**Background**

A campus delivery operator wants to replace the last walk from its parcel room to the buildings. It needs a small electric delivery vehicle without a driver that brings parcels in lockers to the kerb, where customers collect their own. Twenty vehicles a year are wanted for trial fleets, at a middle price.

**Goals**

- Carry 60 kg of parcels in at least fourteen separately locked compartments. Half of them must each take a parcel 240 mm wide, 200 mm high and 330 mm deep.
- Stay locked without power, yet let staff empty every compartment without power.
- Drive at 8 km/h. Climb a 15% slope fully laden, and stop, hold and restart on it.
- Work an eight-hour day with 20 km of driving on one charge.
- Turn round between walls 6 m apart.
- See low obstacles ahead and near ones on all sides. A bystander or a remote supervisor must be able to stop it, and it must hold itself when power fails. Staff must be able to push a dead vehicle aside.

**Constraints**

- At most 1.9 m long, 1.3 m wide and 1.25 m high over everything that sticks out.
- At most 210 kg empty.
- 48 V supply. Continuous draw of at most 1,500 W, also on the slope at 8 km/h.
- A kerb may strike one wheel with 1,800 N upward. A person may lean on the edge of an open locker door with 100 N.
- Outdoor use in rain and road spray, from 0 to 40 °C.
- The maker is a metal workshop that builds small series. Twenty a year won't pay for steel moulds or press tools, and a few fitters assemble everything by hand.

## Design

**What the brief asks in newtons**

At the mass limit the laden vehicle weighs 210 + 60 = 270 kg, or 662 N a wheel. On 15% gravity pulls back with 270 × 9.81 × 0.1483 = 393 N. Rolling at an assumed 1.8% adds 47 N. On wheels of 130 mm radius, 440 N needs 57 N m. The kerb's 1,800 N is 2.7 times the standing wheel load.

**Where parcels, battery and people go**

1. *Two locker banks, back to back.* Each side has two narrow and two wide columns in two rows, so sixteen doors. A single bank facing one side needs seven columns for fourteen compartments: four wide ones of 299 mm and three narrow ones of 182 take 1.74 m. With 0.6 m for nose and tail that makes 2.3 m, too long. A third row would put the aerial at the height limit and raise the load.
2. *Wide openings of 277 × 246 mm.* Clear depth is 377 mm. Removable dividers in four wide compartments make twenty spaces. Their guides leave 235 mm of height.
3. *Battery low between the axles.* It lies in a tray on the lower rails. With the hatch in the right skirt off, its plugs pulled and two screws out, it slides out sideways. Under the roof it would raise the centre of mass and have to be lifted out.

**Climbing without a differential**

4. *One geared motor for each rear wheel.* One motor with a differential needs jointed half-shafts so that the wheels can spring. Direct hub motors would need about 29 N m each. A 2.4 N m motor through two spur stages does it: 61/17 × 64/18 = 12.76. At 95% efficiency that gives 29 N m a wheel, 58 together, and 109 at peak. At 2,400 rpm the wheels turn at 188 rpm, 9.2 km/h.
5. *The trailing arm is the gear case.* It is milled from 6061, with a cover that carries the motor. The kerb load acts 43 mm outside the outer wheel bearing, so the 20 mm shaft of 42CrMo4 sees 1,800 × 43 / 785 = 99 MPa there, and about as much at the gear's keyseat. Even trebled by a notch, that is under half the yield of the quenched and tempered steel, about 750 at this thickness.
6. *The cover joint holds by friction.* The kerb puts 1,800 × 43/53 = 1,460 N on the cover's wheel bearing and 1,800 × 230/197 = 2,100 N on the damper stud. Six M6 screws at about 6 kN and a friction of 0.15 hold 5.4 kN, against 3.6 for both loads together. One dowel locates the cover in a round hole. The other stands in a slot, so scatter in their distance can't stop assembly.
7. *Spring-applied brakes on the motors.* They hold 2 × 4 × 12.76 = 102 N m without power. Each has a hand release for pushing, reached through the locked tail hatch, that springs back. Latched open on a 15% slope, they would leave nothing to hold the laden vehicle against 393 N, or 51 N m at the wheels. With the keys must come a 400 mm bar with a cord at each end, which isn't in the model yet. The cords hook into the lower ends of both release handles. Whoever pushes holds the bar drawn up, and both brakes close as soon as it is let go. The handles rest at 45°, so that the cords keep at least 25 × cos 45° = 18 mm of leverage through the quarter turn. From level it would shrink to nothing.

**Turning in 6 m**

8. *Rack steering on double wishbones.* Skid steering would scrub solid tyres on every bend. A rack travel of 37 mm each way gives about 35° at the inner wheel and 25° at the outer. The outermost point sweeps a radius of about 2.7 m.
9. *Servo force.* 0.32 N m × 50 × 0.9 on a 15 mm pitch radius gives 960 N. A standing wheel needs about 30 N m to turn, at a friction of 0.7. Straight ahead, on levers of 80 mm, the rack gives 38 each. At full lock one lever shrinks to about 32 mm and the need rises to 1.3 kN. The servo's short peak of 2.85 kN covers that.
10. *Bought coil-over dampers of 40 N/mm.* They have 21 mm of bump and 10 mm of droop. Wishbones, uprights and knuckles are milled from 7075.

**Doors that strangers lean on**

11. *Closed-box doors.* A 1.5 mm folded tray with a bonded 0.8 mm liner resists twist far better than an open tray.
12. *A stay in the 3 mm gap between door and deck.* It stops the door at 100°. 100 N on the edge pulls it with up to 450 N. Tension and offset bending at its screw hole add up to about 190 MPa, against roughly 210 for 304 stainless. That is too little under a leaning person, so the stays are cut from quarter-hard 301, which yields at about 515.
13. *Latches that need power only to open.* The solenoid lifts a pawl and doesn't pull the bolt: 6 N × 35/17 = 12 N at the sear. Cables lead from the pawls to four hand releases behind the tail hatch, one for each row of doors.

**A plastic skin on a steel frame**

14. *Formed ABS panels.* Glass-fibre lay-up costs hours of handwork on every panel, and injection moulds don't pay at twenty a year. ABS can be formed over cheap tools and routed.
15. *Room to grow.* Over 1,300 mm and 40 K, ABS grows about 4 mm and steel 0.6 mm. So each flank is fixed at one cleat near the front and slides on T-nuts at the other six. Its upright edges are also glued to nose and tail, in an elastic bead whose thickness for this movement has still to be set. The roof is held by one bonded clip near the front and slides on its rails in the other seven.

**Power, stopping and cables**

16. *A 48 V, 40 Ah battery, 1.92 kWh.* Rolling takes 47 N, 13 Wh/km, or about 19 at a part-load drive efficiency of 70%. 20 km plus an assumed 150 W for eight hours is about 1.6 kWh, before hills.
17. *A controlled stop.* Stop button, radio and watchdog open one safety relay. The drivers brake for 2 s while the steering holds its course, then torque is cut and the brakes close. If the battery refuses charge, a 1.8 ohm resistor takes 57² / 1.8 = 1,800 W.
18. *Sensing.* A lidar looks out of a groove in the bumper. Its window begins 160 mm above the road; how the depth camera covers lower things has to be worked out. Eight ultrasonic sensors and several cameras cover front, flanks and tail.
19. *Harness.* Long runs lie in clamps below and above the locker box. Each panel's leads end in a plug with a service loop. The shell is open below, so the units are sealed ones.

**How twenty sets are made**

- Frame: sawn square steel tube, 40 × 2 and 20 × 1.5, with laser-cut plates, welded. Pivot holes are reamed in line after welding.
- Lockers, doors, pans and plates: 5052 sheet, laser cut and folded. Tabs in slots locate the welded locker box.
- Gear cases, covers and suspension: milled. The bearing seats of case and cover are each cut from the joint side in one set-up.
- Shafts, hubs, rims and motor housings: turned. Gears are hobbed.
- Shell: ABS formed with draft and routed. The window is formed polycarbonate.
- Pods, lamp housings, cleats and shrouds: sintered nylon, which needs no tool.
- Bought: motors, brakes, bearings, dampers, tyres, latches, battery, sensors and electronics.

**Order of assembly**

1. Weld and coat the frame, then fit the arch liners.
2. Build the steering gear and both drive arms on the bench. Hang them with the front suspension, then fit the wheels.
3. Complete the locker box with latches and doors on the bench, lower it onto the upper rails and run its nuts on from below.
4. Fit battery tray, battery, belly pan and both equipment plates. Lay the harness.
5. Fit lidar, front shield, nose, tail, flanks and, last, the roof.

**Check against the brief**

- Size: met, 1,719 × 1,156 × 1,111 mm of 1,900 × 1,300 × 1,250.
- Empty mass: to be weighed. The first estimate was 190 kg, but the pieces add up to an estimated 202 kg without cables, so the harness could use up the margin. It must be added up before release, and pieces lightened if it passes 8 kg.
- Compartments: met, sixteen doors, eight of them wide enough for the stated parcel with the dividers out: 277 × 235 × 377 mm.
- Payload of 60 kg: to be tested in the locker box.
- Locked, and opened by staff, without power: met. The hand releases travel 10 mm, and the pawls need 35 × sin 8° = 5. Staff need a key and a hex key for the tail hatch.
- 8 km/h: met, 9.2.
- Slope: to be tested. The motors give 58 N m all day against 57, which is less than the doubt in the assumed rolling drag. A higher drag needs lower gearing, for which there is speed in hand. Restarting has 109, and the brakes hold 102. The rear tyres' grip when stopping downhill isn't worked out yet.
- Draw on the slope at 8 km/h: about 1.2 kW for the drive at an assumed full-load efficiency of 80%, 0.25 for steering and services. That nearly fills the 1.5 allowed, so the motors' real losses must be known before release. To be tested.
- Day's range: to be tested on the buyer's hills, for which about 0.3 kWh is left.
- Turning: met by geometry, about 5.4 m of the 6.
- Kerb: shaft and cover joint hold by calculation. The whole corner is to be tested.
- 100 N on a door: to be tested. The stays see about 190 MPa and yield at about 515; in 304 they would have only about 10% in hand.
- Sensing, stopping, rain and heat: to be tested.
- Pushing when dead: both brakes release by hand, and close when the bar is let go. The force to hold the bar, to push the vehicle, and to turn the wheels against the unpowered steering, is to be tested.
- Twenty a year without steel moulds or press tools: met. Price: not costed.

Open weak spots: the skirt stands 55 mm above the road and drops below 30 at full front bump. Whether the buyer's ramps allow that has to be asked. A latch may not open if the door's seal and a jammed parcel together push the door with more than about 95 N. It needs a stronger solenoid, or a sear kept greased. The camera pods are the widest points and will take the knocks. They can also strike a passer-by, so they must fold back on sprung hinges before a vehicle drives among people. That need is missed: the model's pods are screwed fast. The hinge, its spring and the camera lead's way past the pin have still to be worked out, and the folding force has to be tested.

design.py (build123d, millimetres) builds the pieces and their assembly, and ends with product, the parts list, where each made piece names the folder of its shop programs. Part 1 of 6:

FILE: design.py
import functools
import math
from collections import defaultdict

from build123d import *


# ---- Main sizes. The nose points to -x, and the left flank lies at -y.
AXLE_X, WHEEL_Y, TYRE_R, TYRE_W = 515, 390, 130, 65
FLANK_Y, DOOR_Y = 440, 405
SKIRT_Z, EAVE_Z, ROOF_Z = 55, 1020, 1075
SIDES = {"left": -1, "right": 1}

# ---- Standard parts
PITCH = {3: 0.5, 4: 0.7, 5: 0.8, 6: 1, 8: 1.25, 10: 1.5, 12: 1.75, 16: 2}
CLEAR = {3: 3.4, 4: 4.5, 5: 5.5, 6: 6.6, 8: 9, 10: 11}
CAP_HEADS = {3: (5.5, 3, 2.5), 4: (7, 4, 3), 5: (8.5, 5, 4), 6: (10, 6, 5), 8: (13, 8, 6), 10: (16, 10, 8)}  # ISO 4762: across, high, key
BUTTON_HEADS = {3: (5.7, 1.65, 2), 4: (7.6, 2.2, 2.5), 5: (9.5, 2.75, 3), 6: (10.5, 3.3, 4)}  # ISO 7380
HEX_HEADS = {6: (10, 4), 8: (13, 5.3), 10: (16, 6.4)}  # ISO 4017: across flats, high
LOCK_NUTS = {4: (7, 3.2, 5), 8: (13, 6.8, 9.2), 10: (16, 8.4, 11.4)}  # ISO 10511: across flats, hexagon, overall
SHOULDER_SCREWS = {10: (13, 3, 16, 7), 12: (16, 3.7, 18, 8)}  # ISO 7379, by shoulder: length of the thread and of its undercut, head across and high
PIVOT_WASHERS = {8: (8.4, 18, 3), 10: (10.5, 22, 4)}  # they span the undercut, so that the nut stands on full thread
SHIM_T = 0.4  # DIN 988 rings, packed at assembly to what the weldment leaves
PAN_HEADS = {3.5: (6.6, 2.9), 4.8: (9.1, 3.9)}  # tapping screws
TAPPING_PILOT = {3.5: 2.8, 4.8: 3.8}
BEARINGS = {6002: (15, 32, 9, 20.4), 6004: (20, 42, 12, 27), 6005: (25, 47, 12, 32), 6204: (20, 47, 14, 28.6)}  # bore, outside, width, inner ring
BUSHES = {10: (12, 12, 18, 1), 12: (14, 12, 20, 1)}  # flanged, by bore: outside, length, flange across and thick
RIVET_NUT, RIVET_NUT_HEAD = (9, 13, 14), 2  # M6: body, flange and length; the flange's thickness
INSERT_D, INSERT_L = 8, 10  # heat-set, M6
CLINCH_SHANK, CLINCH_BODY = (8.7, 0.9), (11, 4)  # self-clinching nut M6: across and high
T_NUT_NECK, T_NUT_FOOT = (7.7, 4), (13, 6)  # DIN 508, M6 for a slot of 8: across and high
LOCK_D, LOCK_FLATS, LOCK_L, LOCK_PLUG_D, LOCK_SQUARE, LOCK_CAM = 19, 16, 16, 13, 6, (35, 16, 2)  # cam lock; its cam's reach, width and thickness
O_RING, O_RING_REBATE = 1.5, (2.1, 1.15)  # the cord, and the width and depth of its rebate: squeezed by 23%, filled to 73%
GLANDS, GLAND_PITCH, GLAND_THREAD = {12: (14, 4.6, 19), 16: (18, 5, 21)}, 1.5, 6  # EN 62444, by thread: across flats, the hexagon's height and the whole
LEAD_IN = 0.5  # chamfer on seats and shaft ends
HEAD_HOLE_D = 11.5  # lets the head of an M6 button screw through a tube's far wall
BOND_LINE = 0.15

# ---- Shell
WALL, SHIELD_WALL = 3, 2.8
EDGE_R, HULL_EDGE_R, SEAM, WINDOW_T = 8, 12, 0.5, 2

# ---- Bumper, pillars and flanks
NOSE_X, BUMPER_R, BUMPER_CORNER_R = -892, 950, 60
SHELF_Z, SHELF_SLOPE, SHELF_BLEND_R = 302, 30, 30
GROOVE_LIP_Z, GROOVE_TOP_Z, GROOVE_APEX, GROOVE_R = 92, 270, (-762, 168), 34
PILLAR_X, PILLAR_Z, PILLAR_LEAN = -687, 408, 6.8
PILLAR_PLANS = ((280, 1250), (1060, 640))  # height, and the radius of the nose in plan there
BAND_Z, BAND_SLOPE, BAND_CORNER_R = 998, 32, 45
TAIL_X, TAIL_Z, TAIL_R, TAIL_CORNER_R, TAIL_TOP_R = 792, 550, 3600, 42, 150
RECESS_MOUTH, RECESS_FLOOR = (-539, 570, 349, 944), (-529, 537, 370, 939)  # x0, x1, z0, z1
RECESS_FLOOR_Y, RECESS_EDGE_R = 394, 9
ARCHES = ((-AXLE_X - 3, 111, 168), (AXLE_X, 124, 158))  # x, z, radius
FLARE_W, FLARE_SLOPE = 45, 18
TAIL_SKIRT_Z = 74

# ---- Shield
SHIELD_X, SHIELD_PLAN_R, SHIELD_BACK_X = -868, 1000, -645
SHIELD_PROFILE = ((-797, 290), (-851, 610), (SHIELD_X, 886), (-808, 992), (-716, 1092))  # foot, belly, brow, forehead, crown
SHIELD_FOOT_Z, SHIELD_FOOT_RISE = 342, 46
SHIELD_SIDE = ((-338, 380), (-DOOR_Y + 2, EAVE_Z))  # y, z along its rim
SHIELD_CHEEK = ((-806, -344, 890), (-724, -396, 945), (-778, -306, 420))
SHIELD_TEMPLE = ((-806, -344, 890), (-724, -396, 945), (-668, -335, 1075))
ROOF_TOP_Y, ROOF_TAIL_X, DRAFT = 335, 752, 3
SHIELD_TAPER = (SHIELD_SIDE[0][0] - SHIELD_SIDE[1][0]) / (SHIELD_SIDE[1][1] - SHIELD_SIDE[0][1])
NOSE_WINDOW = ((0, 337), (328, 364), (343, 417), (352, 518), (DOOR_Y, 1013))  # the opening for the shield: across, and up the seam

# ---- Openings and fittings in the shell
WINDOW, DEPTH_SLOT = (484, 95, 825), (208, 30, 755)  # width, height, z
PINHOLE, ROUND_LENS = (16, 704), (66, 615)  # diameter, z
SCREEN_Z, SCREEN_OPENING, SCREEN_GLASS, SCREEN_BACK, SCREEN_SCREWS, SCREEN_DEPTH = 988, (165, 68), (185, 90), (215, 110), (200, 60), (10, 18)
SONAR_D, FRONT_SONAR, CHEEK_SONAR, FLANK_SONAR = 20, (121, 600), (320, 528), (-608, 488)
CHEEK_CAMERA_D, CHEEK_CAMERA, MICROPHONE_D, MICROPHONE = 18, (333, 704), 8, (-121, 986)
HEADLAMP, AMBER_LAMP = ((-768, 397, 404), 58), ((-792, 320, 384), 44)  # middle of the face, diameter
LAMP_STEP = 10  # a lamp's barrel is so much smaller than its face
LAMP_SHOULDER = ((-752, 320, 42, 22), (-736, 352, 41, 20), (-722, 397, 42, 33))  # sections of the swell that joins both lamps on the shelf: x, y, half length, height
LIDAR_OPENING, LIDAR_X, LIDAR_Z = (210, 128, 178), -812, 120
SHROUD_SCREW_Y, LIDAR_SCREWS = 85, ((-28, 28), 165)
POD_X, POD_Z, POD_TIP_Y, POD_SCREW_X, POD_SCREW_Z = (-646, -574), (634, 792), 578, -604, (675, 755)
ANTENNA_X, ANTENNA_D, ANTENNA_H = 490, 140, 36
LANDING_X, LANDING, LANDING_Z = 796, (690, 550), 590  # the flat field in the tail
HATCHES, HATCH_T, HATCH_LAP = {"Hatch": (650, 470), "Battery hatch": (448, 248)}, 1.5, 24  # in the tail, and in the right skirt
HATCH_Z, BATTERY_HATCH_Z, HATCH_NUT_D = 560, 204, 7
HATCH_GAP, HATCH_SEAL_T, HATCH_LOCK_INSET = 2, 3, 16  # the hatch stands on its nuts, over a foam seal
TAIL_CONTROLS, CONTROL_Z = {"Stop button": (0, 22), "Isolator": (-190, 22), "Charge socket": (190, 24)}, 822  # y, hole
TAIL_LAMP, TAIL_LAMP_D, TAIL_SONAR, TAIL_CAMERA = (290, CONTROL_Z), 40, (372, TAIL_Z), (-95, CONTROL_Z)  # the sonars stand where the tail is upright, and look out level
FAN, FAN_T, FAN_SCREW_SPAN, FAN_Y, FAN_Z, FILTER_T, FAN_GUARD_T = 80, 25, 71.5, 130, 680, 10, 2  # the fans blow filtered air in, and it leaves at the underside
CARRIER_X, CARRIER_T, CARRIER_Y, CARRIER_Z = -822, 4, 146, (572, 860)
CLEAT_W, CLEAT_H = 24, 18
SLIDE_PLAY = 0.3  # roof and flanks are each fixed at one point near the front, and slide at the others: 40 K moves their far ends by 4
ROOF_CLIP_X, ROOF_CLIP_W, ROOF_CLIP_T, ROOF_CLIP_FOOT, ROOF_CLIP_PLAY = (-500, -130, 250, 650), 30, 4, 20, 1
FLANK_LAP_X, FLANK_LAP, FLANK_LAP_SEAL = (-565, 600), (18, 63), 59  # over the lockers, between the upper screws, and up the slope of the flank's top band
SHIELD_LAP, SHIELD_LAP_Y = 20, 325  # to each side of the seam, and of the middle
SEAM_LAP, SEAM_LAP_T, LEG_LAP_Z, PILLAR_LAP_Z = 18, 4, (70, 290), (440, 690)  # laps under the flanks' upright seams reach so far to each side
TAIL_LAP_SWEEP, TAIL_LAP_TURNS, TAIL_LAP_RIB = 4, (-5.4, -0.7, 4), (12, 6)  # degrees along the tail's crown; the rib's height and width
TAPE_W, TAPE_T, TAPE_GAP = 6, 4, 2.8  # the foam tape on the laps, and the gap that it is squeezed to

# ---- Wheels: z runs outward from the tyre's middle
BEAD_R, BEAD_Z, RIM_LIP_R, RIM_WELL_R, TYRE_STRETCH = 84, 29, 92, 79, 2
TYRE_SQUEEZE = 2  # of each side of the tyre's base, between the rim's lip and the cover
HUB_FACE, HUB_FLANGE_D, HUB_FLANGE_T, HUB_PILOT_D, DISC_T = 12, 122, 14, 54, 7
WHEEL_PCD, COVER_PCD, COVER_T = 100, 150, 4
WHEEL_TURN = {"front": 14, "rear": 50.625}  # how the cover screws stand
END_WASHER_Z, END_WASHER_T = 14, 4

# ---- Rear drive arms: z runs outward from the joint between case and cover, x from the axle
ARM_Y, ARM_LENGTH, ARM_NOSE_R = 300, 230, 20
CASE_T, CASE_ROOM, CASE_AXLE_R, CASE_MOTOR_R, CASE_BOSS_Z, COVER_PLATE_T = 50, 40, 64, 58, 64, 16
FIRST_STAGE, SECOND_STAGE, BACKLASH = (1.25, 17, 61), (1.5, 18, 64), 0.12  # module, pinion, wheel
LAY_X = -SECOND_STAGE[0] * sum(SECOND_STAGE[1:]) / 2
MOTOR_X = LAY_X - FIRST_STAGE[0] * sum(FIRST_STAGE[1:]) / 2
REDUCTION = FIRST_STAGE[2] / FIRST_STAGE[1] * SECOND_STAGE[2] / SECOND_STAGE[1]
FIRST_TEETH_Z, SECOND_TEETH_Z, GEAR_STEP_Z = (6, 17), (22, 37), 20
CASE_SCREWS = ((49, 30), (-10, 56), (-72, 52))  # on both sides of the middle line
LOCATING_DOWEL, CLOCKING_DOWEL = (57, 0), (-152, 0)
CASE_DOWELS = (LOCATING_DOWEL, CLOCKING_DOWEL)
DOWEL_SLOT_W, DOWEL_SLOT_ROOM, DOWEL_SLOT_DEPTH = 5.04, 1, 10  # in the cover, for an ISO 2338 dowel of 5 m6, with room each way along the line of the dowels
REAR_DAMPER_X, SEAL_D, SEAL_T, SEAL_SLEEVE_D = -33, 40, 7, 25
WHEEL_SHAFT_D, SEAL_LIP_D, LAY_RELIEF_D, CASE_PAD_T = 20, 32, 24, 3
COVER_SEATS = ((0, 6004, 32), (LAY_X, 6002, LAY_RELIEF_D))  # x, bearing, relief
MOTOR_D, MOTOR_PCD, MOTOR_SPIGOT_D = 114, 104, 56
MOTOR_BEARING_Z, STATOR_Z, BELL_Z, BRAKE_Z, MOTOR_CAP_Z = -23, -35, -70, -82, -152
STATOR_D, STATOR_BORE, STATOR_STACK, STATOR_WINDING, ROTOR_BORE = 85, 63, 23, 5.5, 51
BRAKE_D, BRAKE_L, BRAKE_PCD, BRAKE_BORE = 87, 42.3, 72, 14
BRAKE_SCREW_TURN, BRAKE_LEAD_X = 60, 36  # the leads of brake and encoder leave the cap by its floor, on opposite sides
RELEASE_Z, RELEASE_D, RELEASE_X, RELEASE_HANDLE, RELEASE_TURN = BRAKE_Z - 16, 6, (30, 255), 60, 90  # the brake's hand release ends under the hatch
ENCODER_Z, ENCODER_BORE, ENCODER_PLATE_T, ENCODER_PCD = BRAKE_Z - BRAKE_L, 8, 4, 46
GEAR_KEY = (6, 18, WHEEL_SHAFT_D, 3.5, (GEAR_STEP_Z + CASE_ROOM) / 2 + 0.5)  # width, length, shaft, depth, z
HUB_KEY = (6, 28, WHEEL_SHAFT_D, 3.5, WHEEL_Y - ARM_Y + END_WASHER_Z - 19)
LAY_KEY, BRAKE_KEY, WHEEL_SHAFT_KEYS = (5, 12, 15, 3, 8), (5, 16, BRAKE_BORE, 3, BRAKE_Z - 15), (GEAR_KEY, HUB_KEY)
MOTOR_LEAD_Z, ENCODER_LEAD_Z, MOTOR_LEAD_D, SMALL_LEAD_D = BELL_Z + 13, ENCODER_Z - 9.5, 8, 4
MOTOR_GLAND, SMALL_GLAND, GLAND_FACE, RELEASE_SEAL = 16, 12, (22, 1.5), (12, 4)  # threads; the spot face and the seal, across and deep
MOTOR_CAP_D, MOTOR_CAP_BORE, BELL_SPIGOT_L, CAP_FLANGE_Z = 94, 90, 4, RELEASE_Z - 8
CAP_FACE_Z = BRAKE_Z + BELL_SPIGOT_L
STUD_THREAD, STUD_FLATS, STUD_REACH, STUD_SCREW = 12, 24, 19, (6, 10)  # the rear damper's stud; its end screw's size and depth
END_PLAY = 0.2  # of each gear shaft between its bearings, and of each pivot

# ---- Front suspension and steering
KINGPIN_Y, INNER_PIVOT_Y, WISHBONE_L, PIVOT_SPAN = 330, 140, 155, 100
WISHBONE_W, WISHBONE_HUB_W, WISHBONE_T, WISHBONE_END, UPRIGHT_W = 90, 89, 20, 12, 48
KINGPIN_OFFSET = KINGPIN_Y - INNER_PIVOT_Y - WISHBONE_L
KNUCKLE_H, KNUCKLE_FACE, JAW_T, STUB_FLANGE_T, STUB_SCREW_SPAN = 46, 20, 15.9, 6, 26
STEERING_ARM, STEERING_ARM_T = (80, 30), 12  # behind and inboard of the kingpin
DAMPER_L, DAMPER_EYE_W, DAMPER_SEATS, DAMPER_PISTON = 180, 15.8, (32, 147), (70, 78)
DAMPER_DROOP, DAMPER_BUMP, DAMPER_RATE = 10, 21, 40  # the stroke each way from the empty vehicle's ride height, and N/mm
BUMP_RUBBER_D, BUMP_RUBBER_L, BUMP_RUBBER_GAP = 24, 30, 9
FRONT_DAMPER_Y, FRONT_DAMPER_LEAN = 258, 20
WISHBONE_HOLES = ((BUSHES[10][0], 0, WISHBONE_HUB_W), (10, FRONT_DAMPER_Y - INNER_PIVOT_Y, WISHBONE_W), (10, WISHBONE_L, WISHBONE_W))  # diameter, reach, length
STUB_PILOT_D, PINION_ROOM_D, PINION_ROOM_FLOOR, PINION_W = 20, 36, 4.5, 20
RACK_D, RACK_MODULE, RACK_PINION_TEETH, RACK_TRAVEL, RACK_TEETH = 20, 1.5, 20, 37, 18
RACK_PLAY, RACK_TONGUE, RACK_EYE_D = 0.05, 16, 8.5
TIE_ROD_L = 143
RACK_BALL_Y = KINGPIN_Y - STEERING_ARM[1] - TIE_ROD_L
RACK_PITCH_X = RACK_D / 2 - RACK_MODULE
PINION_X = RACK_PITCH_X + RACK_MODULE * RACK_PINION_TEETH / 2
RACK_BOX_X, RACK_BOX_Y, RACK_BOX_Z = (-26, 57), 88, (-20, 26)  # so long that teeth and flat stay inside its wipers at full lock
RACK_BOX_SCREW_X, RACK_BOX_DOWEL_X, RACK_BOX_THREAD = (-18, 34), 20, 18
RACK_BUSH, RACK_WIPER = (23, 15), (26, 4)  # outside and length
YOKE_D, YOKE_T, YOKE_SCREW, YOKE_THREAD, YOKE_FLAT_X, YOKE_PLAY = 14, 8, (16, 10), 14, -8, 0.03  # the yoke bears on a flat on the rack's back
YOKE_FLAT_Y = RACK_TRAVEL + YOKE_D / 2 + 0.5
SERVO_PCD, SERVO_PILOT_D, SERVO_SHAFT_D, SERVO_FLANGE_T = 70, 50, 14, 8
BALL_W, ROD_END_L, BALL_SPACER = 12, 36, 4
COLLAR_D, COLLAR_W, DIMPLE_D, DIMPLE_DEPTH = 32, 14, 6.2, 1.5
COLLAR_Y = RACK_BOX_Y + RACK_TRAVEL
BALL_Z = STEERING_ARM_T / 2 + BALL_SPACER + BALL_W / 2

# ---- Chassis and upper frame
TUBE, TUBE_WALL, LIGHT_TUBE, LIGHT_WALL = 40, 2, 20, 1.5
LOWER_RAIL_Y, LOWER_RAIL_Z, LOWER_RAIL_X = 80, 90, (-740, 740)
UPPER_RAIL_Y, UPPER_RAIL_Z, UPPER_RAIL_X = 257, 350, (-605, 740)
CROSS_Z, CROSS_X, CROSS_Y, END_BAR_X = LOWER_RAIL_Z + TUBE, (-250, 225), 425, 720
SILL_Z, SILL_X = 275, [x + step for x, step in zip(CROSS_X, (-(TUBE + LIGHT_TUBE) / 2, (TUBE + LIGHT_TUBE) / 2))]
PIVOT_PACK = BUSHES[12][3] + SHIM_T + END_PLAY / 2  # a bush's flange, a shim and half the play
BULKHEAD_X, BULKHEAD_T, PIVOT_LUG_T = WISHBONE_HUB_W / 2 + PIVOT_PACK, 4, 6  # inner faces, from the axle
POST_X, TIE_Z, LOW_TIE_Z, BOW_Y = (-560, 595), 900, 540, 290
BOW_Z = ROOF_Z - 3 - 1.5 * LIGHT_TUBE - RIVET_NUT_HEAD
ROOF_RAIL_Y, ROOF_RAIL_X = 215, (-620, 700)
FLANK_SCREW_Y, BUMPER_SCREW_Y, TAIL_SCREW_Y = 396, 215, 230
SHIELD_SCREW_Y = (350 - (TIE_Z - LOW_TIE_Z) * SHIELD_TAPER, 350)
LOCKER_BOLT_X, LOCKER_STUD, SOCKET_HOLE_D = (-410, -40, 130, 300), (8, 16), 20
PAN_T, PAN_X, PAN_Y, PAN_SCREW_X = 2, (-450, 690), (150, 330), (-420, -120, 120, 400, 660)
BATTERY, BATTERY_LEDGE, BATTERY_SCREW_SPAN, BATTERY_PLUGS = (300, 380, 175), (24, 8, 3), 256, (60, 80, 100)  # the ledges' reach, height and bevel; the plugs' x
BATTERY_TRAY_T, TRAY_LIP, TRAY_END_Y, TRAY_SCREW_Y = 2, 16, 410, 180  # with two screws out, the battery slides along its tray and out of the right skirt
BATTERY_X, TRAY_Z, TRAY_W = sum(CROSS_X) / 2, LOWER_RAIL_Z + TUBE / 2, CROSS_X[1] - CROSS_X[0] - TUBE
LINER_T, LINER_Y, LINER_SCREW_X, LINER_TONGUE_W = 2, (300, 425), 71, 28
PLATE_T, PLATE_Z, PLATE_W = 4, ((560, 870), (385, 838)), (2 * UPPER_RAIL_Y + LIGHT_TUBE, 690)  # nose and tail equipment plates
PLATE_SCREW_INSET = 25

# ---- Lockers
LOCKER_Z, DECK_T, RAIL_H = (372, 922), 2, 24  # floor and ceiling, inside
SHELF_LEVEL, ROW_H = sum(LOCKER_Z) / 2, (LOCKER_Z[1] - LOCKER_Z[0] - DECK_T) / 2
ROW_Z = {"lower": LOCKER_Z[0] + ROW_H / 2, "upper": LOCKER_Z[1] - ROW_H / 2}
LOCKER_X, NARROW_BAY, POST_BAY, WIDE_BAY = -530, 182, 38, 336
PARTITION_X = [LOCKER_X + sum((NARROW_BAY, NARROW_BAY, POST_BAY, WIDE_BAY, WIDE_BAY)[:k]) for k in range(6)]
COLUMNS = [(PARTITION_X[k], PARTITION_X[k + 1]) for k in (0, 1, 3, 4)]
TAB_Y, TAB_L, SPINE_TAB_X, SLOT_PLAY, LAP_Y, DECK_OVERHANG = (70, 330), 40, (-440, -260, 40, 440), 0.2, 200, 8
DOOR_H, DOOR_T, DOOR_DEPTH, DOOR_GAP, DOOR_SWING = 268, 1.5, 20, 3, 100
HINGE_D, HINGE_HEEL, HINGE_INSET, HINGE_TAB_W = 5, 11.2, 11, 16  # the rod's place behind the door's edge and face
DOOR_BACK, DOOR_WASHER_T = DOOR_DEPTH - HINGE_INSET, (ROW_H - DOOR_H) / 2
HINGE_TIP, HINGE_CHAMFER, SLEEVE_D, SLEEVE_L = 3.2, 0.3, 8, DOOR_H - 2 * DOOR_T - 0.1  # the sleeve is bonded between both flanges
HEEL_R, HEEL_BACK = 5, 4  # the heel is short and its bend wide, to swing clear of partition and frame
DOOR_LINER_T, DOOR_LINER_X, DOOR_LINER_FLANGE = 0.8, 6.5, 13  # it closes the door to a box
DOOR_SEAL, BUFFER_D, BUFFER_H, BUFFER_SPAN = (7, 5.5), 10, 4, 224  # the seal's width and height; it is squeezed to the buffers' height
FRAME_Y, FRAME_T, FRAME_RAIL, FRAME_STILES, FIN_L = DOOR_Y - DOOR_DEPTH - BUFFER_H, 3, 14, (31, 28), 264  # the jamb behind all doors of a side
DOOR_SPRINGS = {"Door spring": (1.3, 36, 375), "Wide door spring": (1.5, 31, 400)}  # wire, coils, and degrees wound when shut
DOOR_SPRING_BORE, DOOR_SPRING_L, SPRING_LEG_Z, SPRING_HOLE_X, SPRING_HOLE_D = 9, 50, 24, 2.75, 3
STAYS, STAY_W, STAY_T = {NARROW_BAY: (50, 90), WIDE_BAY: (100, 180)}, 14, 2  # by bay: how far the stay's pivot lies from the hinge, and its length
STAY_BUSH, STAY_FLANGE, STAY_BUSH_BORE, STAY_PLAY, KEYHOLE_STEP = (6, 2.8), (8.4, 1.2), 4.1, 0.3, 8  # across and high; the keyhole lies so far past the slider's travel
LATCH, LATCH_FROM_EDGE, LATCH_SCREW_SPAN, LATCH_MOUTH, LATCH_WALL = (18, 102, 48), 17.5, 90, (8, 20), 2
CLAW_AT, CLAW_SWING, CLAW_TOOTH, CLAW_KICKER, SEAR_R = (21, 15), 27, (-8.1, -9.2), (-0.5, -8.7), 24  # depth and height: of its pin in the latch
PAWL_NOSE, PAWL_TAIL, PAWL_SWING, SEAR_DEPTH, SEAR_GAP = 17, 35, 8, 1.8, 1
PAWL_AT = (CLAW_AT[0] + SEAR_GAP + PAWL_NOSE, CLAW_AT[1] + SEAR_R - SEAR_DEPTH / 2)
LATCH_LEAD_Y, LATCH_LEAD_SPAN, LEAD_HOLE_D = 344, 7, 16  # lead and release cable leave by one hole, which passes the lead's plug of 12.5
PULL, PULL_TRAVEL, PULL_Y, PULL_Z, PULL_PITCH = (40, 60, 20), 10, 322, {"lower": 400, "upper": 760}, 8  # one hand release for each row of doors
STRIKER_T, STRIKER_FROM_EDGE, STRIKER_L, STRIKER_NECK, STRIKER_HEAD = 2, 19.5, 160, 10, (7, 18)
PRESENCE_Y, PRESENCE_D = 180, 12
DIVIDER_X, GUIDE_Y, GUIDE_W, GUIDE_FOOT, GUIDE_WALL = sum(COLUMNS[-1]) / 2, (10, 365), 5.6, 14, 1.5
GUIDE_FLOOR, GUIDE_H = FRAME_RAIL + 0.5, FRAME_RAIL + 5.5  # the divider slides out over the frame's sill

# ---- Electrical units on the two plates: width, height, depth, and the y and z of each copy
NOSE_UNITS = {"USB hub": ((190, 70, 30), [(0, 780)]), "Body controller": ((80, 140, 30), [(-188, 780)]), "Sonar controller": ((80, 140, 30), [(188, 780)]),
              "Modem": ((100, 70, 28), [(-150, 630)]), "Inertial unit": ((50, 50, 24), [(0, 630)]), "Speaker": ((90, 90, 45), [(150, 630)])}
TAIL_UNITS = {"Wheel driver": ((130, 95, 36), [(-160, 440), (160, 440)]), "Steering driver": ((100, 80, 30), [(0, 440)]),
              "Charge relay": ((100, 36, 36), [(-228, 518)]), "Charge fuse": ((80, 36, 36), [(-228, 562)]), "Contactor": ((80, 60, 68), [(-106, 540)]), "Safety relay": ((50, 96, 72), [(-10, 538)]),
              "Fuse block": ((100, 60, 34), [(96, 540)]), "Brake chopper": ((100, 60, 36), [(228, 540)]),
              "Computer": ((230, 150, 65), [(-20, 680)]), "Converter 24 V": ((120, 70, 40), [(-224, 635)]), "Converter 12 V": ((120, 70, 40), [(-224, 725)])}
MAIN_FUSE, MAIN_FUSE_AT = (80, 36, 36), (178, 340)  # it stands on the battery's tray, just inside the hatch
RESISTOR, RESISTOR_X = (400, 60, 30), 460  # it lies on the belly pan, which spreads its heat
UNIT_SIZES = {"Main fuse": MAIN_FUSE, "Brake resistor": RESISTOR, **{name: size for name, (size, _) in {**NOSE_UNITS, **TAIL_UNITS}.items()}}
SOCKETS = {"Computer": (5, 2), "USB hub": (7, 2), "Body controller": (3, 5), "Sonar controller": (2, 4), "Modem": (3, 1), "Inertial unit": (1, 1), "Speaker": (1, 1), "Wheel driver": (4, 2), "Steering driver": (3, 2),
           "Charge relay": (4, 1), "Charge fuse": (2, 1), "Contactor": (3, 2), "Safety relay": (2, 4), "Fuse block": (3, 2), "Converter 24 V": (3, 1), "Converter 12 V": (4, 2), "Main fuse": (2, 1),
           "Brake chopper": (3, 1), "Brake resistor": (1, 1)}  # columns and rows
UNIT_EAR, UNIT_BASE_T, SOCKET_D, SOCKET_H, SOCKET_PITCH = 12, 3, 16, 8, 24
BOARD, BOARD_T, BOARD_SCREWS, BOARD_AT, STANDOFF = (150, 80), 1.6, (140, 70), [(204, 628), (204, 724)], 10
LATCH_PLUGS = [(-45 + 30 * k, y) for y in (32, -32) for k in range(4)]
BOARD_PLUGS = {"supply": (-68, 16), "bus": (-68, 0), "link": (-68, -16), "upper sensors": (68, 16), "sonar": (68, 0), "lower sensors": (68, -16)}
END_SOCKET_PITCH, PANEL_THREAD, PANEL_PITCH, SOCKET_NOSE, SOCKET_TAIL = 20, 10, 0.75, 8, 10  # circular connectors M8, IEC 61076-2-104, mounted from the rear
BOARD_LAMP, LIGHT_PIPE = (-20, -5), (5, 38)
BOARD_COVER, BOARD_COVER_WALL = (160, 90, 48), 2
CONTROL_DEPTH = {"Stop button": 44, "Isolator": 40, "Charge socket": 30}

# ---- Cable runs
TAIL_LOOM_X, BOARD_LOOM_X, NOSE_LOOM_X, LOOM_STEP, MOTOR_RUN_Z, ROOF_RUN_Z = 706, 724, -676, 5, 235, 985
CLAMP, CLAMP_X = (32, 52, 16), (-440, -260, 40, 400)  # the long runs lie in clamps under the locker floor and on its ceiling
TRUNK_Y, BATTERY_RUN_Y, MOTOR_RUN_Y, LATCH_RUN_Y, ANTENNA_RUN_Y = 70, 0, 130, 306, 40
LANES, LANE_PITCH, LATCH_LANE_PITCH, BOWDEN_R = 7, 6.5, 5.5, 25
UNDER_Z, OVER_Z = LOCKER_Z[0] - DECK_T - CLAMP[2] / 2, LOCKER_Z[1] + DECK_T + CLAMP[2] / 2
RISER_X, RISER_Z, BEND_DIAMETERS = SHIELD_BACK_X + 20, 430, 3.5  # cables enter the nose behind the shield's rim

# ---- Ratings
MOTOR_TORQUE, MOTOR_PEAK, MOTOR_RPM, GEAR_EFFICIENCY = 2.4, 4.5, 2400, 0.95  # the peak is that of the driver's 30 A
SERVO_TORQUE, SERVO_PEAK, SERVO_RPM, SERVO_RATIO = 0.32, 0.95, 3000, 50
SOLENOID_PULL = 6  # N, at the start of its stroke of 5. Only a third of the door's load reaches the sear: the pawl lets go under 95 N dry and 190 greased, and the seal gives 55 at most.
PAYLOAD_KG = 60

X, Y, Z = Vector(1, 0, 0), Vector(0, 1, 0), Vector(0, 0, 1)
STANDING = (Align.CENTER, Align.CENTER, Align.MIN)
CUT, COMMON = Mode.SUBTRACT, Mode.INTERSECT


# ======== Features that many pieces share

def cos(a):
    return math.cos(math.radians(a))


def sin(a):
    return math.sin(math.radians(a))


def tan(a):
    return math.tan(math.radians(a))


def circle_points(pcd, count, start=0, centre=(0, 0)):
    return [(centre[0] + pcd / 2 * cos(start + 360 * k / count), centre[1] + pcd / 2 * sin(start + 360 * k / count)) for k in range(count)]


def corners(a, b, centre=(0, 0)):
    return [(centre[0] + i * a / 2, centre[1] + j * b / 2) for i in (-1, 1) for j in (-1, 1)]


def both(value):
    return -value, value


def block(x0, x1, y0, y1, z0, z1, mode=Mode.ADD):
    with Locations(((x0 + x1) / 2, (y0 + y1) / 2, (z0 + z1) / 2)):
        Box(abs(x1 - x0), abs(y1 - y0), abs(z1 - z0), mode=mode)


def boss(d, at, along, length, mode=Mode.ADD):
    with Locations(Plane(at, z_dir=along)):
        Cylinder(d / 2, length, align=STANDING, mode=mode)


def hole(d, at, along, depth, point=False):
    """A hole from at; a drilled blind one ends in the drill's point."""
    boss(d, at, along, depth, CUT)
    if point:
        with Locations(Plane(Vector(at) + Vector(along) * depth, z_dir=along)):
            Cone(d / 2, 0, d / 2 / tan(59), align=STANDING, mode=CUT)


def tapped(size, at, along, depth):
    """A blind tapped hole, drilled three pitches past its thread."""
    hole(round(size - PITCH[size] + 0.01, 1), at, along, depth + 3 * PITCH[size], point=True)
    hole(size, at, along, depth)


def seat(d, at, along, depth):
    """A bored seat with its lead-in."""
    hole(d, at, along, depth)
    with Locations(Plane(at, z_dir=along)):
        Cone(d / 2 + LEAD_IN, d / 2, LEAD_IN, align=STANDING, mode=CUT)


def turned(profile, edge=LEAD_IN, mode=Mode.ADD):
    """Revolves a half section of (radius, z) points about z; its square outside corners are chamfered by edge."""
    ring = [Vector(p) for p in profile]
    sense = sum(a.cross(b).Z for a, b in zip(ring, ring[1:] + ring[:1]))
    points = []
    for before, here, after in zip(ring[-1:] + ring, ring, ring[1:] + ring[:1]):
        a, b = before - here, after - here
        broken = edge and here.X > 0 and b.cross(a).Z * sense > 0 and abs(a.dot(b)) < 1e-6 and min(a.length, b.length) > 2.4 * edge
        points += [here + a.normalized() * edge, here + b.normalized() * edge] if broken else [here]
    with BuildSketch(Plane.XZ) as section:
        with BuildLine():
            Polyline(points, close=True)
        make_face()
    revolve(section.sketch, Axis.Z, mode=mode)


def stepped(z0, *steps):
    """The outline of a shaft or bore that starts at z0; each step is (diameter, the z at which it ends)."""
    starts = [z0, *(z for _, z in steps)]
    return [point for (d, z), start in zip(steps, starts) for point in ((d / 2, start), (d / 2, z))]


def rebate_d(spigot_d):
    """The rebate at the mouth of a bore, in which an O-ring lies round the spigot."""
    return spigot_d + 2 * O_RING_REBATE[0]


def shaft(z0, *steps, edge=LEAD_IN):
    turned([(0, z0), *stepped(z0, *steps), (0, steps[-1][1])], edge)


def sleeve(bore, outside, z0, z1, edge=0.3):
    turned([(bore / 2, z0), (outside / 2, z0), (outside / 2, z1), (bore / 2, z1)], edge)


def prism(points, plane, amount, radius=0, mode=Mode.ADD):
    """Extrudes a polygon; a corner is rounded by its third number, or else by radius."""
    with BuildSketch(plane) as outline:
        with BuildLine():
            Polyline([p[:2] for p in points], close=True)
        make_face()
        for x, y, r in [(*p, radius)[:3] for p in points]:
            if r:
                fillet(outline.vertices().sort_by_distance((x, y, 0))[0], r)
    extrude(outline.sketch, amount, dir=plane.z_dir, mode=mode)


def pad(width, height, radius, plane, amount, centre=(0, 0), mode=Mode.ADD):
    """Extrudes a rounded rectangle."""
    with BuildSketch(plane) as outline:
        with Locations(centre):
            RectangleRounded(width, height, radius)
    extrude(outline.sketch, amount, mode=mode)


def hexagon(flats, z, amount, mode=Mode.ADD):
    with BuildSketch(Plane.XY.offset(z)) as outline:
        RegularPolygon(flats / 2, 6, major_radius=False)
    extrude(outline.sketch, amount, mode=mode)


def folded(line, thickness, radius, plane, amount, mode=Mode.ADD):
    """Sheet along a middle line; a corner is bent to the inside radius of its third number, or else to radius."""
    insides, line = [(*p, radius)[2] for p in line[1:-1]], [Vector(p[:2]) for p in line]
    lefts = [Z.cross(b - a).normalized() for a, b in zip(line, line[1:])]
    with BuildSketch(plane) as section:
        with BuildLine():
            ends = []
            for way in (1, -1):
                reach = [(a + b) / (1 + a.dot(b)) for a, b in zip(lefts[:1] + lefts, lefts + lefts[-1:])]
                face = [p + r * way * thickness / 2 for p, r in zip(line, reach)]
                radii = [r + thickness * (a.cross(b).Z * way < 0) for r, a, b in zip(insides, lefts, lefts[1:])]
                start = face[0]
                for before, here, after, r in zip(face, face[1:], face[2:], radii):
                    a, b = (before - here).normalized(), (after - here).normalized()
                    half = a.get_angle(b) / 2
                    Line(start, here + a * r / tan(half))
                    start = here + b * r / tan(half)
                    ThreePointArc(here + a * r / tan(half), here + (a + b).normalized() * (r / sin(half) - r), start)
                Line(start, face[-1])
                ends.append((face[0], face[-1]))
            for a, b in zip(*ends):
                Line(a, b)
        make_face()
    extrude(section.sketch, amount, dir=plane.z_dir, mode=mode)


def keyseat(width, length, shaft_d, depth, z):
    """A shaft's keyway to DIN 6885, on its +x side."""
    with BuildSketch(Plane((shaft_d / 2 - depth, 0, z), x_dir=Z, z_dir=X)) as outline:
        SlotOverall(length, width)
    extrude(outline.sketch, depth + 1, mode=CUT)


def key_reach(width, bore):
    """How far a hub's keyway to DIN 6885 reaches from the axis."""
    return (bore + width) / 2 - 0.2


def hub_keyway(width, bore, z0, z1):
    block(0, key_reach(width, bore), *both(width / 2), z0, z1, CUT)


def teeth(module, count, z0, z1):
    """Cuts involute tooth gaps of 20 degrees; a tooth stands on +x."""
    pitch_r = module * count / 2
    base_r, root_r, tip_r = pitch_r * cos(20), pitch_r - 1.25 * module, pitch_r + module + 0.3
    involute = lambda r: math.degrees(math.sqrt(max(r * r / base_r ** 2 - 1, 0)) - math.acos(min(base_r / r, 1)))
    half_gap = lambda r: 90 / count + math.degrees(BACKLASH / 2 / pitch_r) + involute(r) - involute(pitch_r)
    foot_r = root_r + 0.3 * module
    radii = [foot_r + (tip_r - foot_r) * k / 4 for k in range(5)]
    flank = [(r * cos(half_gap(r)), r * sin(half_gap(r))) for r in radii]
    other = [(x, -y) for x, y in flank]
    with BuildSketch() as gap:
        with BuildLine():
            ThreePointArc(other[0], (root_r, 0), flank[0])
            Spline(flank)
            Spline(other)
            Polyline(flank[-1], (tip_r + 1, 0), other[-1])
        make_face()
    with BuildSketch(Plane.XY.offset(z0)) as gaps:
        with PolarLocations(0, count, 180 / count):
            add(gap.sketch)
    extrude(gaps.sketch, z1 - z0, dir=Z, mode=CUT)


def mirrored(piece):
    with BuildPart() as part:
        mirror(piece, Plane.XZ)
    return part.part


# ======== Standard parts, drawn simply

def make_cap_screw(d, length):
    across, high, key = CAP_HEADS[d]
    with BuildPart() as screw:
        shaft(-length, (d, 0), (across, high), edge=d / 12)
        hexagon(key, high, -high * 0.55, CUT)
    return screw.part


def make_button_screw(d, length):
    across, high, key = BUTTON_HEADS[d]
    with BuildPart() as screw:
        turned([(0, -length), (d / 2, -length), (d / 2, 0), (across / 2, 0), (across / 2, high * 0.2), (across * 0.4, high * 0.65), (across * 0.24, high), (0, high)], 0)
        hexagon(key, high, -high * 0.6, CUT)
    return screw.part


def make_hex_bolt(d, length):
    flats, high = HEX_HEADS[d]
    with BuildPart() as bolt:
        shaft(-length, (d, 0), edge=0)
        hexagon(flats, 0, high)
    return bolt.part


def make_tapping_screw(d, length):
    across, high = PAN_HEADS[d]
    with BuildPart() as screw:
        turned([(0, -length), (d / 10, -length), (d / 2, 0.8 * d - length), (d / 2, 0), (across / 2, 0), (across / 2, high * 0.55), (across * 0.33, high), (0, high)], 0)
    return screw.part


def make_shoulder_screw(d, length):
    thread_l, undercut, across, high = SHOULDER_SCREWS[d]
    size = d - 2
    with BuildPart() as screw:
        shaft(-length - thread_l, (size, -length - undercut), (size - 1.5 * PITCH[size], -length), (d - 0.03, 0), (across, high), edge=0.4)
        hexagon(d / 2, high, -4, CUT)
    return screw.part


def make_set_screw(d, length):
    with BuildPart() as screw:
        shaft(-length, (d, 0), edge=d / 10)
        hexagon(d / 2, 0, -length * 0.4, CUT)
    return screw.part


def make_lock_nut(d):
    flats, body, high = LOCK_NUTS[d]
    with BuildPart() as nut:
        hexagon(flats, 0, body)
        boss(flats - 0.1 * d, (0, 0, body), Z, high - body)
        hole(d, (0, 0, 0), Z, high)
    return nut.part


def make_thin_nut():
    with BuildPart() as nut:
        hexagon(13, 0, 4)
        hole(8, (0, 0, 0), Z, 4)
    return nut.part


def make_ring(bore, outside, length):
    """A washer, spacer, insert or standoff."""
    with BuildPart() as ring:
        sleeve(bore, outside, min(length, 0), max(length, 0), 0)
    return ring.part


def make_shim(bore):
    return make_ring(bore + 0.1, bore + 6, SHIM_T)


def make_o_ring(bore):
    with BuildPart() as ring:
        Torus((bore + O_RING) / 2, O_RING / 2)
    return ring.part


def make_gland(size, cable_d):
    """Its hexagon bears on z = 0, on a seal of its own."""
    flats, body, high = GLANDS[size]
    with BuildPart() as gland:
        shaft(-GLAND_THREAD, (size, high))
        hexagon(flats, 0, body)
        hexagon(flats, high / 2, high / 2 - 2)
        hole(cable_d, (0, 0, high), -Z, high + GLAND_THREAD)
    return gland.part


def make_vent():
    """A screw plug with a membrane that passes air and no water."""
    flats, body, _ = GLANDS[SMALL_GLAND]
    with BuildPart() as vent:
        shaft(-GLAND_THREAD, (SMALL_GLAND, 0), (flats - 1, body + 2))
        hexagon(flats, 0, body)
        hole(SMALL_GLAND / 2, (0, 0, -GLAND_THREAD), Z, GLAND_THREAD + body)
    return vent.part


def make_lip_seal(rod_d, outside, width):
    """Its case ends on z = 0, and its lip bears on the rod."""
    lip = rod_d / 2
    with BuildPart() as seal:
        turned([(lip + 1, -width), (outside / 2, -width), (outside / 2, 0), (lip + 1, 0), (lip, -0.5), (lip, -1.5)], 0)
    return seal.part


def make_rivet_nut():
    body, head, length = RIVET_NUT
    with BuildPart() as nut:
        shaft(-length, (body, 0), (head, RIVET_NUT_HEAD), edge=0)
        hole(6, (0, 0, RIVET_NUT_HEAD), -Z, length + RIVET_NUT_HEAD)
    return nut.part


def make_clinch_nut():
    with BuildPart() as nut:
        shaft(-CLINCH_SHANK[1], (CLINCH_SHANK[0], 0), CLINCH_BODY, edge=0)
        hole(6, (0, 0, CLINCH_BODY[1]), -Z, CLINCH_BODY[1] + CLINCH_SHANK[1])
    return nut.part


def make_t_nut():
    """Its neck ends on z = 0, and it slides along x."""
    (neck, neck_h), (foot, foot_h) = T_NUT_NECK, T_NUT_FOOT
    with BuildPart() as nut:
        block(*both(foot / 2), *both(neck / 2), 0, -neck_h)
        block(*both(foot / 2), *both(foot / 2), -neck_h, -neck_h - foot_h)
        hole(6, (0, 0, 0), -Z, neck_h + foot_h)
    return nut.part


def make_tape(length):
    """Foam tape along x, stuck on z = 0."""
    with BuildPart() as tape:
        block(*both(length / 2), *both(TAPE_W / 2), 0, TAPE_T)
    return tape.part


def make_seal_ring(width, height, radius, across, thickness):
    """A seal that is stuck on z = 0 round an opening; width, height and radius are those of its outside."""
    with BuildPart() as seal:
        pad(width, height, radius, Plane.XY, thickness)
        pad(width - 2 * across, height - 2 * across, radius - across, Plane.XY, thickness, mode=CUT)
    return seal.part


def make_bearing_inner(number):
    bore, _, width, ring = BEARINGS[number]
    with BuildPart() as inner:
        sleeve(bore, ring, 0, width)
    return inner.part


def make_bearing_outer(number):
    _, outside, width, ring = BEARINGS[number]
    land = outside / 2 - (outside - ring) / 4
    with BuildPart() as outer:
        turned([(ring / 2 + 0.05, 0.3), (land, 0.3), (land, 0), (outside / 2, 0), (outside / 2, width), (land, width), (land, width - 0.3), (ring / 2 + 0.05, width - 0.3)], 0.3)
    return outer.part


def make_bush(bore):
    """Its flange lies on z = 0."""
    outside, length, flange, thick = BUSHES[bore]
    with BuildPart() as bush:
        shaft(thick - length, (outside, 0), (flange, thick), edge=0)
        hole(bore + 0.04, (0, 0, thick), -Z, length)
    return bush.part


def make_key(width, length):
    """DIN 6885 A; it lies along z with its underside on x = 0."""
    with BuildPart() as key:
        with BuildSketch(Plane((0, 0, 0), x_dir=Z, z_dir=X)):
            SlotOverall(length, width)
        extrude(amount=width)
    return key.part


# ======== The skin: each body is given with its surface moved in by inset, and a panel is the one less the other

def facet(points, inset=0):
    """The plane through three points, facing away from the middle of the body and moved in by inset."""
    a, b, c = map(Vector, points)
    normal = (b - a).cross(c - a).normalized()
    return Plane(a, z_dir=normal * math.copysign(1, normal.dot(a - Vector(-400, 0, 600)))).offset(-inset)


def both_sides(plane):
    flip = lambda v: Vector(v.X, -v.Y, v.Z)
    return plane, Plane(flip(plane.origin), z_dir=flip(plane.z_dir))


def creases(part, where=lambda point: True):
    """The edges at which two faces meet at an angle."""
    faces = {}
    for face in part.faces():
        for edge in face.edges():
            faces.setdefault(edge, []).append(face)
    return [e for e, f in faces.items() if len(f) == 2 and e.length > 0.01 and where(e @ 0.5) and f[0].normal_at(e @ 0.5).get_angle(f[1].normal_at(e @ 0.5)) > 2]


def pillar_x(z): return PILLAR_X + (z - PILLAR_Z) * tan(PILLAR_LEAN)


NOSE_SEAM = Plane((pillar_x(0) + 8, 0, 0), x_dir=(0, -1, 0), z_dir=(-cos(PILLAR_LEAN), 0, sin(PILLAR_LEAN)))


def flares(inset):
    """The low cones round the four wheel arches."""
    with BuildPart() as part:
        for x, z, r in ARCHES:
            with Locations(Plane((x, inset / cos(FLARE_SLOPE) - FLANK_Y + 4, z), x_dir=(0, 0, -1), z_dir=(0, -1, 0))):
                Cone(r + FLARE_W + 4 / tan(FLARE_SLOPE), r - 20, (FLARE_W + 20) * tan(FLARE_SLOPE) + 4, align=STANDING)
        with Locations((0, 0, 10)):
            Box(2000, 1000, 500, align=STANDING, mode=COMMON)
        mirror(about=Plane.XZ)
    return part.part


def recesses(inset):
    """The pockets in which the two locker banks show."""
    depth = FLANK_Y - RECESS_FLOOR_Y
    grow = [inset * math.hypot(1, (a - b) / depth) * way for a, b, way in zip(RECESS_MOUTH, RECESS_FLOOR, (-1, 1, -1, 1))]
    with BuildPart() as part:
        for share in (-0.1, 1):
            x0, x1, z0, z1 = (a + (b - a) * share + g for a, b, g in zip(RECESS_MOUTH, RECESS_FLOOR, grow))
            with BuildSketch(Plane.XZ.offset(FLANK_Y - share * depth)):
                with Locations(((x0 + x1) / 2, (z0 + z1) / 2)):
                    RectangleRounded(x1 - x0, z1 - z0, 4 + inset)
        loft(ruled=True)
        mirror(about=Plane.XZ)
    return part.part


@functools.cache
def tail_block(inset):
    """A block as wide as the body, whose back is the tail's crowned face with its round corners."""
    half = FLANK_Y - inset
    with BuildPart() as tail:
        with BuildSketch(Plane.XZ) as profile:
            with Locations((TAIL_X - TAIL_R, TAIL_Z)):
                Circle(TAIL_R - inset)
            with Locations((0, 480 - inset)):
                Rectangle(2000, 1200, mode=COMMON)
            fillet(profile.vertices().group_by(Axis.Y)[-1].sort_by(Axis.X)[-1], TAIL_TOP_R - inset)
        extrude(amount=half, both=True)
        fillet(tail.edges().filter_by(lambda e: abs(abs(e.center().Y) - half) < 0.01 and e.center().X > -900 and e.center().Z > 0), TAIL_CORNER_R - inset)
    return tail.part

@functools.cache
def hull(inset):
    """The body below the roof as one solid, its skin moved in by inset."""
    half, top = FLANK_Y - inset, EAVE_Z + 20
    with BuildPart() as bumper:
        with BuildSketch(Plane.XY.offset(10)) as plan:
            with Locations((NOSE_X + BUMPER_R, 0)):
                Circle(BUMPER_R - inset)
            with Locations((-750, 0)):
                Rectangle(500, 2 * half, mode=COMMON)
            fillet(plan.vertices().filter_by(lambda v: v.X < -600), BUMPER_CORNER_R - inset)
        extrude(amount=600)
        split(bisect_by=Plane((NOSE_X, 0, SHELF_Z), z_dir=(-sin(SHELF_SLOPE), 0, cos(SHELF_SLOPE))).offset(-inset), keep=Keep.BOTTOM)
    with BuildPart() as cabin:
        for z, radius in PILLAR_PLANS:
            centre = pillar_x(z) + math.sqrt(radius ** 2 - FLANK_Y ** 2)
            r, wide = radius - inset, FLANK_Y + 20
            x = centre - math.sqrt(r * r - wide * wide)
            with BuildSketch(Plane.XY.offset(z)):
                with BuildLine():
                    ThreePointArc((x, -wide), (centre - r, 0), (x, wide))
                    Polyline((x, wide), (900, wide), (900, -wide), (x, -wide))
                make_face()
        loft(ruled=True)
        with Locations((200, 0, 10)):
            Box(1400, 2 * FLANK_Y + 40, 300, align=STANDING)
        bands = both_sides(Plane((0, -FLANK_Y, BAND_Z), z_dir=(0, -sin(BAND_SLOPE), cos(BAND_SLOPE))).offset(-inset))
        split(bisect_by=Plane.XY.offset(top + 15), keep=Keep.BOTTOM)
        for band in bands:
            split(bisect_by=band, keep=Keep.BOTTOM)
        fillet(creases(cabin.part, lambda p: p.X < -500 and BAND_Z < p.Z < top + 10 and abs(p.Y) > 350), BAND_CORNER_R - inset)
    with BuildPart() as body:
        add(cabin.part)
        add(tail_block(inset), mode=COMMON)
        add(bumper.part)
        fillet(creases(body.part, lambda p: abs(p.Y) < 1 and 300 < p.Z < 450 and -830 < p.X < 0), SHELF_BLEND_R + inset)
        with BuildSketch(Plane.XZ) as groove:
            apex = Vector(GROOVE_APEX)
            Polygon(apex, *(apex + (Vector(NOSE_X, z) - apex) * 1.15 for z in (GROOVE_TOP_Z, GROOVE_LIP_Z)), align=None)
            fillet(groove.vertices().sort_by(Axis.X)[-1], GROOVE_R)
            if inset:
                offset(amount=inset, kind=Kind.INTERSECTION)
        extrude(amount=500, both=True, mode=CUT)
        fillet(creases(body.part, lambda p: 20 < p.Z < top), HULL_EDGE_R - inset)
        add(flares(inset))
        add(recesses(inset), mode=CUT)
        x0, x1, z0, z1 = RECESS_MOUTH
        fillet(creases(body.part, lambda p: abs(abs(p.Y) - half) < 0.01 and x0 - 9 < p.X < x1 + 9 and z0 - 8 < p.Z < z1 + 9 and not any(math.hypot(p.X - x, p.Z - z) < r + FLARE_W + 1 for x, z, r in ARCHES)), RECESS_EDGE_R - inset)
    return body.part


def shield_side():
    (y0, z0), (y1, z1) = SHIELD_SIDE
    return ((SHIELD_BACK_X, y0, z0), (SHIELD_BACK_X, y1, z1), (SHIELD_BACK_X - 100, y1 + 100 * tan(DRAFT), z1))


def roof_bevel():
    return ((SHIELD_BACK_X, -DOOR_Y, EAVE_Z + 1), (SHIELD_BACK_X, -ROOF_TOP_Y, ROOF_Z), (0, -ROOF_TOP_Y, ROOF_Z))


@functools.cache
def shield_core():
    """The shield less its edge radius all round: a doubly curved face, cut by its facets."""
    foot, belly, brow, forehead, crown = SHIELD_PROFILE
    with BuildPart() as core:
        for y in (-450, -225, 0, 225, 450):
            with BuildSketch(Plane((y * y / SHIELD_PLAN_R / 2, y, 0), x_dir=(1, 0, 0), z_dir=(0, -1, 0))):
                with BuildLine():
                    ThreePointArc(foot, belly, brow)
                    ThreePointArc(brow, forehead, crown)
                    Polyline(crown, (-500, crown[1]), (-500, foot[1]), foot)
                make_face()
                offset(amount=-EDGE_R)
        loft()
        top = Plane((SHIELD_BACK_X, 0, ROOF_Z), z_dir=(-sin(DRAFT), 0, cos(DRAFT))).offset(-EDGE_R)
        facets = [p for points in (shield_side(), SHIELD_CHEEK, SHIELD_TEMPLE, roof_bevel()) for p in both_sides(facet(points, EDGE_R))]
        for plane in (top, Plane.YZ.offset(SHIELD_BACK_X + 25), *facets):
            split(bisect_by=plane, keep=Keep.BOTTOM)
        with BuildSketch(Plane((SHIELD_BACK_X, 0, SHIELD_FOOT_Z + EDGE_R), x_dir=(0, -1, 0), z_dir=(-cos(DRAFT), 0, sin(DRAFT)))):
            with BuildLine():
                ThreePointArc((-400, SHIELD_FOOT_RISE), (0, 0), (400, SHIELD_FOOT_RISE))
                Polyline((400, SHIELD_FOOT_RISE), (400, -150), (-400, -150), (-400, SHIELD_FOOT_RISE))
            make_face()
        extrude(amount=300, both=True, mode=CUT)
    return core.part


@functools.cache
def shield_body(inset):
    """The shield as one solid with rounded edges, its skin moved in by inset."""
    with BuildPart() as part:
        add(shield_core())
        offset(amount=EDGE_R - inset, kind=Kind.ARC)
    return part.part


@functools.cache
def roof_body(inset):
    """The roof as one solid, its skin moved in by inset."""
    with BuildPart() as part:
        with Locations((0, 0, ROOF_Z - inset)):
            Box(1700, 900, 70, align=(Align.CENTER, Align.CENTER, Align.MAX))
        for plane in (*both_sides(facet(roof_bevel(), inset)), Plane((ROOF_TAIL_X, 0, EAVE_Z), z_dir=(cos(8), 0, sin(8))).offset(-inset)):
            split(bisect_by=plane, keep=Keep.BOTTOM)
        fillet(creases(part.part, lambda p: p.Z > EAVE_Z and p.X > -800), EDGE_R - inset)
    return part.part


@functools.cache
def tail_body(inset):
    """The back of the hull with its raised, flat landing."""
    with BuildPart() as body:
        add(tail_block(inset))
        block(680, 820, -FLANK_Y - 30, FLANK_Y + 30, 20, EAVE_Z + 30, COMMON)
        grow = 30 * tan(55) - inset * tan(17.5)
        with BuildSketch(Plane.YZ.offset(LANDING_X - inset - 30)), Locations((0, LANDING_Z)):
            RectangleRounded(LANDING[0] + 2 * grow, LANDING[1] + 2 * grow, 30 + grow)
        extrude(amount=30, taper=55)
        fillet(creases(body.part, lambda p: abs(p.X - LANDING_X + inset) < 0.01), EDGE_R - inset)
        fillet(creases(body.part, lambda p: p.X > 700 and abs(p.Y) < LANDING[0] / 2 + 45 and abs(p.Z - LANDING_Z) < LANDING[1] / 2 + 45), EDGE_R + inset)
    return body.part


@functools.cache
def nose_body(inset):
    """The front of the hull, in the frame of its seam; ahead of the seam its sides draw in a little, to leave the tool."""
    with BuildPart() as body:
        add(hull(inset))
        block(NOSE_X - 9, -570, *both(FLANK_Y + 30), 0, ROOF_Z, COMMON)
        for plane in both_sides(Plane(NOSE_SEAM.offset(-1).origin - Y * FLANK_Y, z_dir=NOSE_SEAM.z_dir * sin(DRAFT / 2) - Y * cos(DRAFT / 2))):
            split(bisect_by=plane.offset(-inset), keep=Keep.BOTTOM)
        add(flares(inset))
        split(bisect_by=NOSE_SEAM.offset(-20))
    return NOSE_SEAM.to_local_coords(body.part)


def on_skin(body, start, way):
    """The plane that touches the skin where a ray first meets it; its normal points outward."""
    point, normal = body(0).find_intersection_points(Axis(start, way))[0]
    return Plane(point, x_dir=Z.cross(normal), z_dir=normal)


def on_shield(y, z):
    return on_skin(shield_body, (-1000, y, z), X)


@functools.cache
def shield_fittings():
    """Piece, diameter and plane of each small sensor in the shield."""
    pairs = (("Sonar", SONAR_D, FRONT_SONAR), ("Sonar", SONAR_D, CHEEK_SONAR), ("Corner camera", CHEEK_CAMERA_D, CHEEK_CAMERA))
    return [(piece, d, on_shield(side, z)) for piece, d, (y, z) in pairs for side in both(y)] + [("Microphone", MICROPHONE_D, on_shield(*MICROPHONE))]


@functools.cache
def tail_fittings():
    on_tail = lambda y, z: on_skin(tail_body, (900, y, z), -X)
    pairs = (("Sonar", SONAR_D, TAIL_SONAR), ("Tail lamp", TAIL_LAMP_D, TAIL_LAMP))
    return [(piece, d, on_tail(side, z)) for piece, d, (y, z) in pairs for side in both(y)] + [("Corner camera", CHEEK_CAMERA_D, on_tail(*TAIL_CAMERA))]


@functools.cache
def screen_plane():
    point, normal = shield_body(0).find_intersection_points(Axis((-1000, 0.01, SCREEN_Z), X))[0]
    return Plane((point.X, 0, SCREEN_Z), x_dir=-Y, z_dir=(normal.X, 0, normal.Z))


def panel(body, *box, wall=WALL):
    """Adds the wall of a body, as far as it lies in the box."""
    add(body(0))
    block(*box, COMMON)
    add(body(wall), mode=CUT)
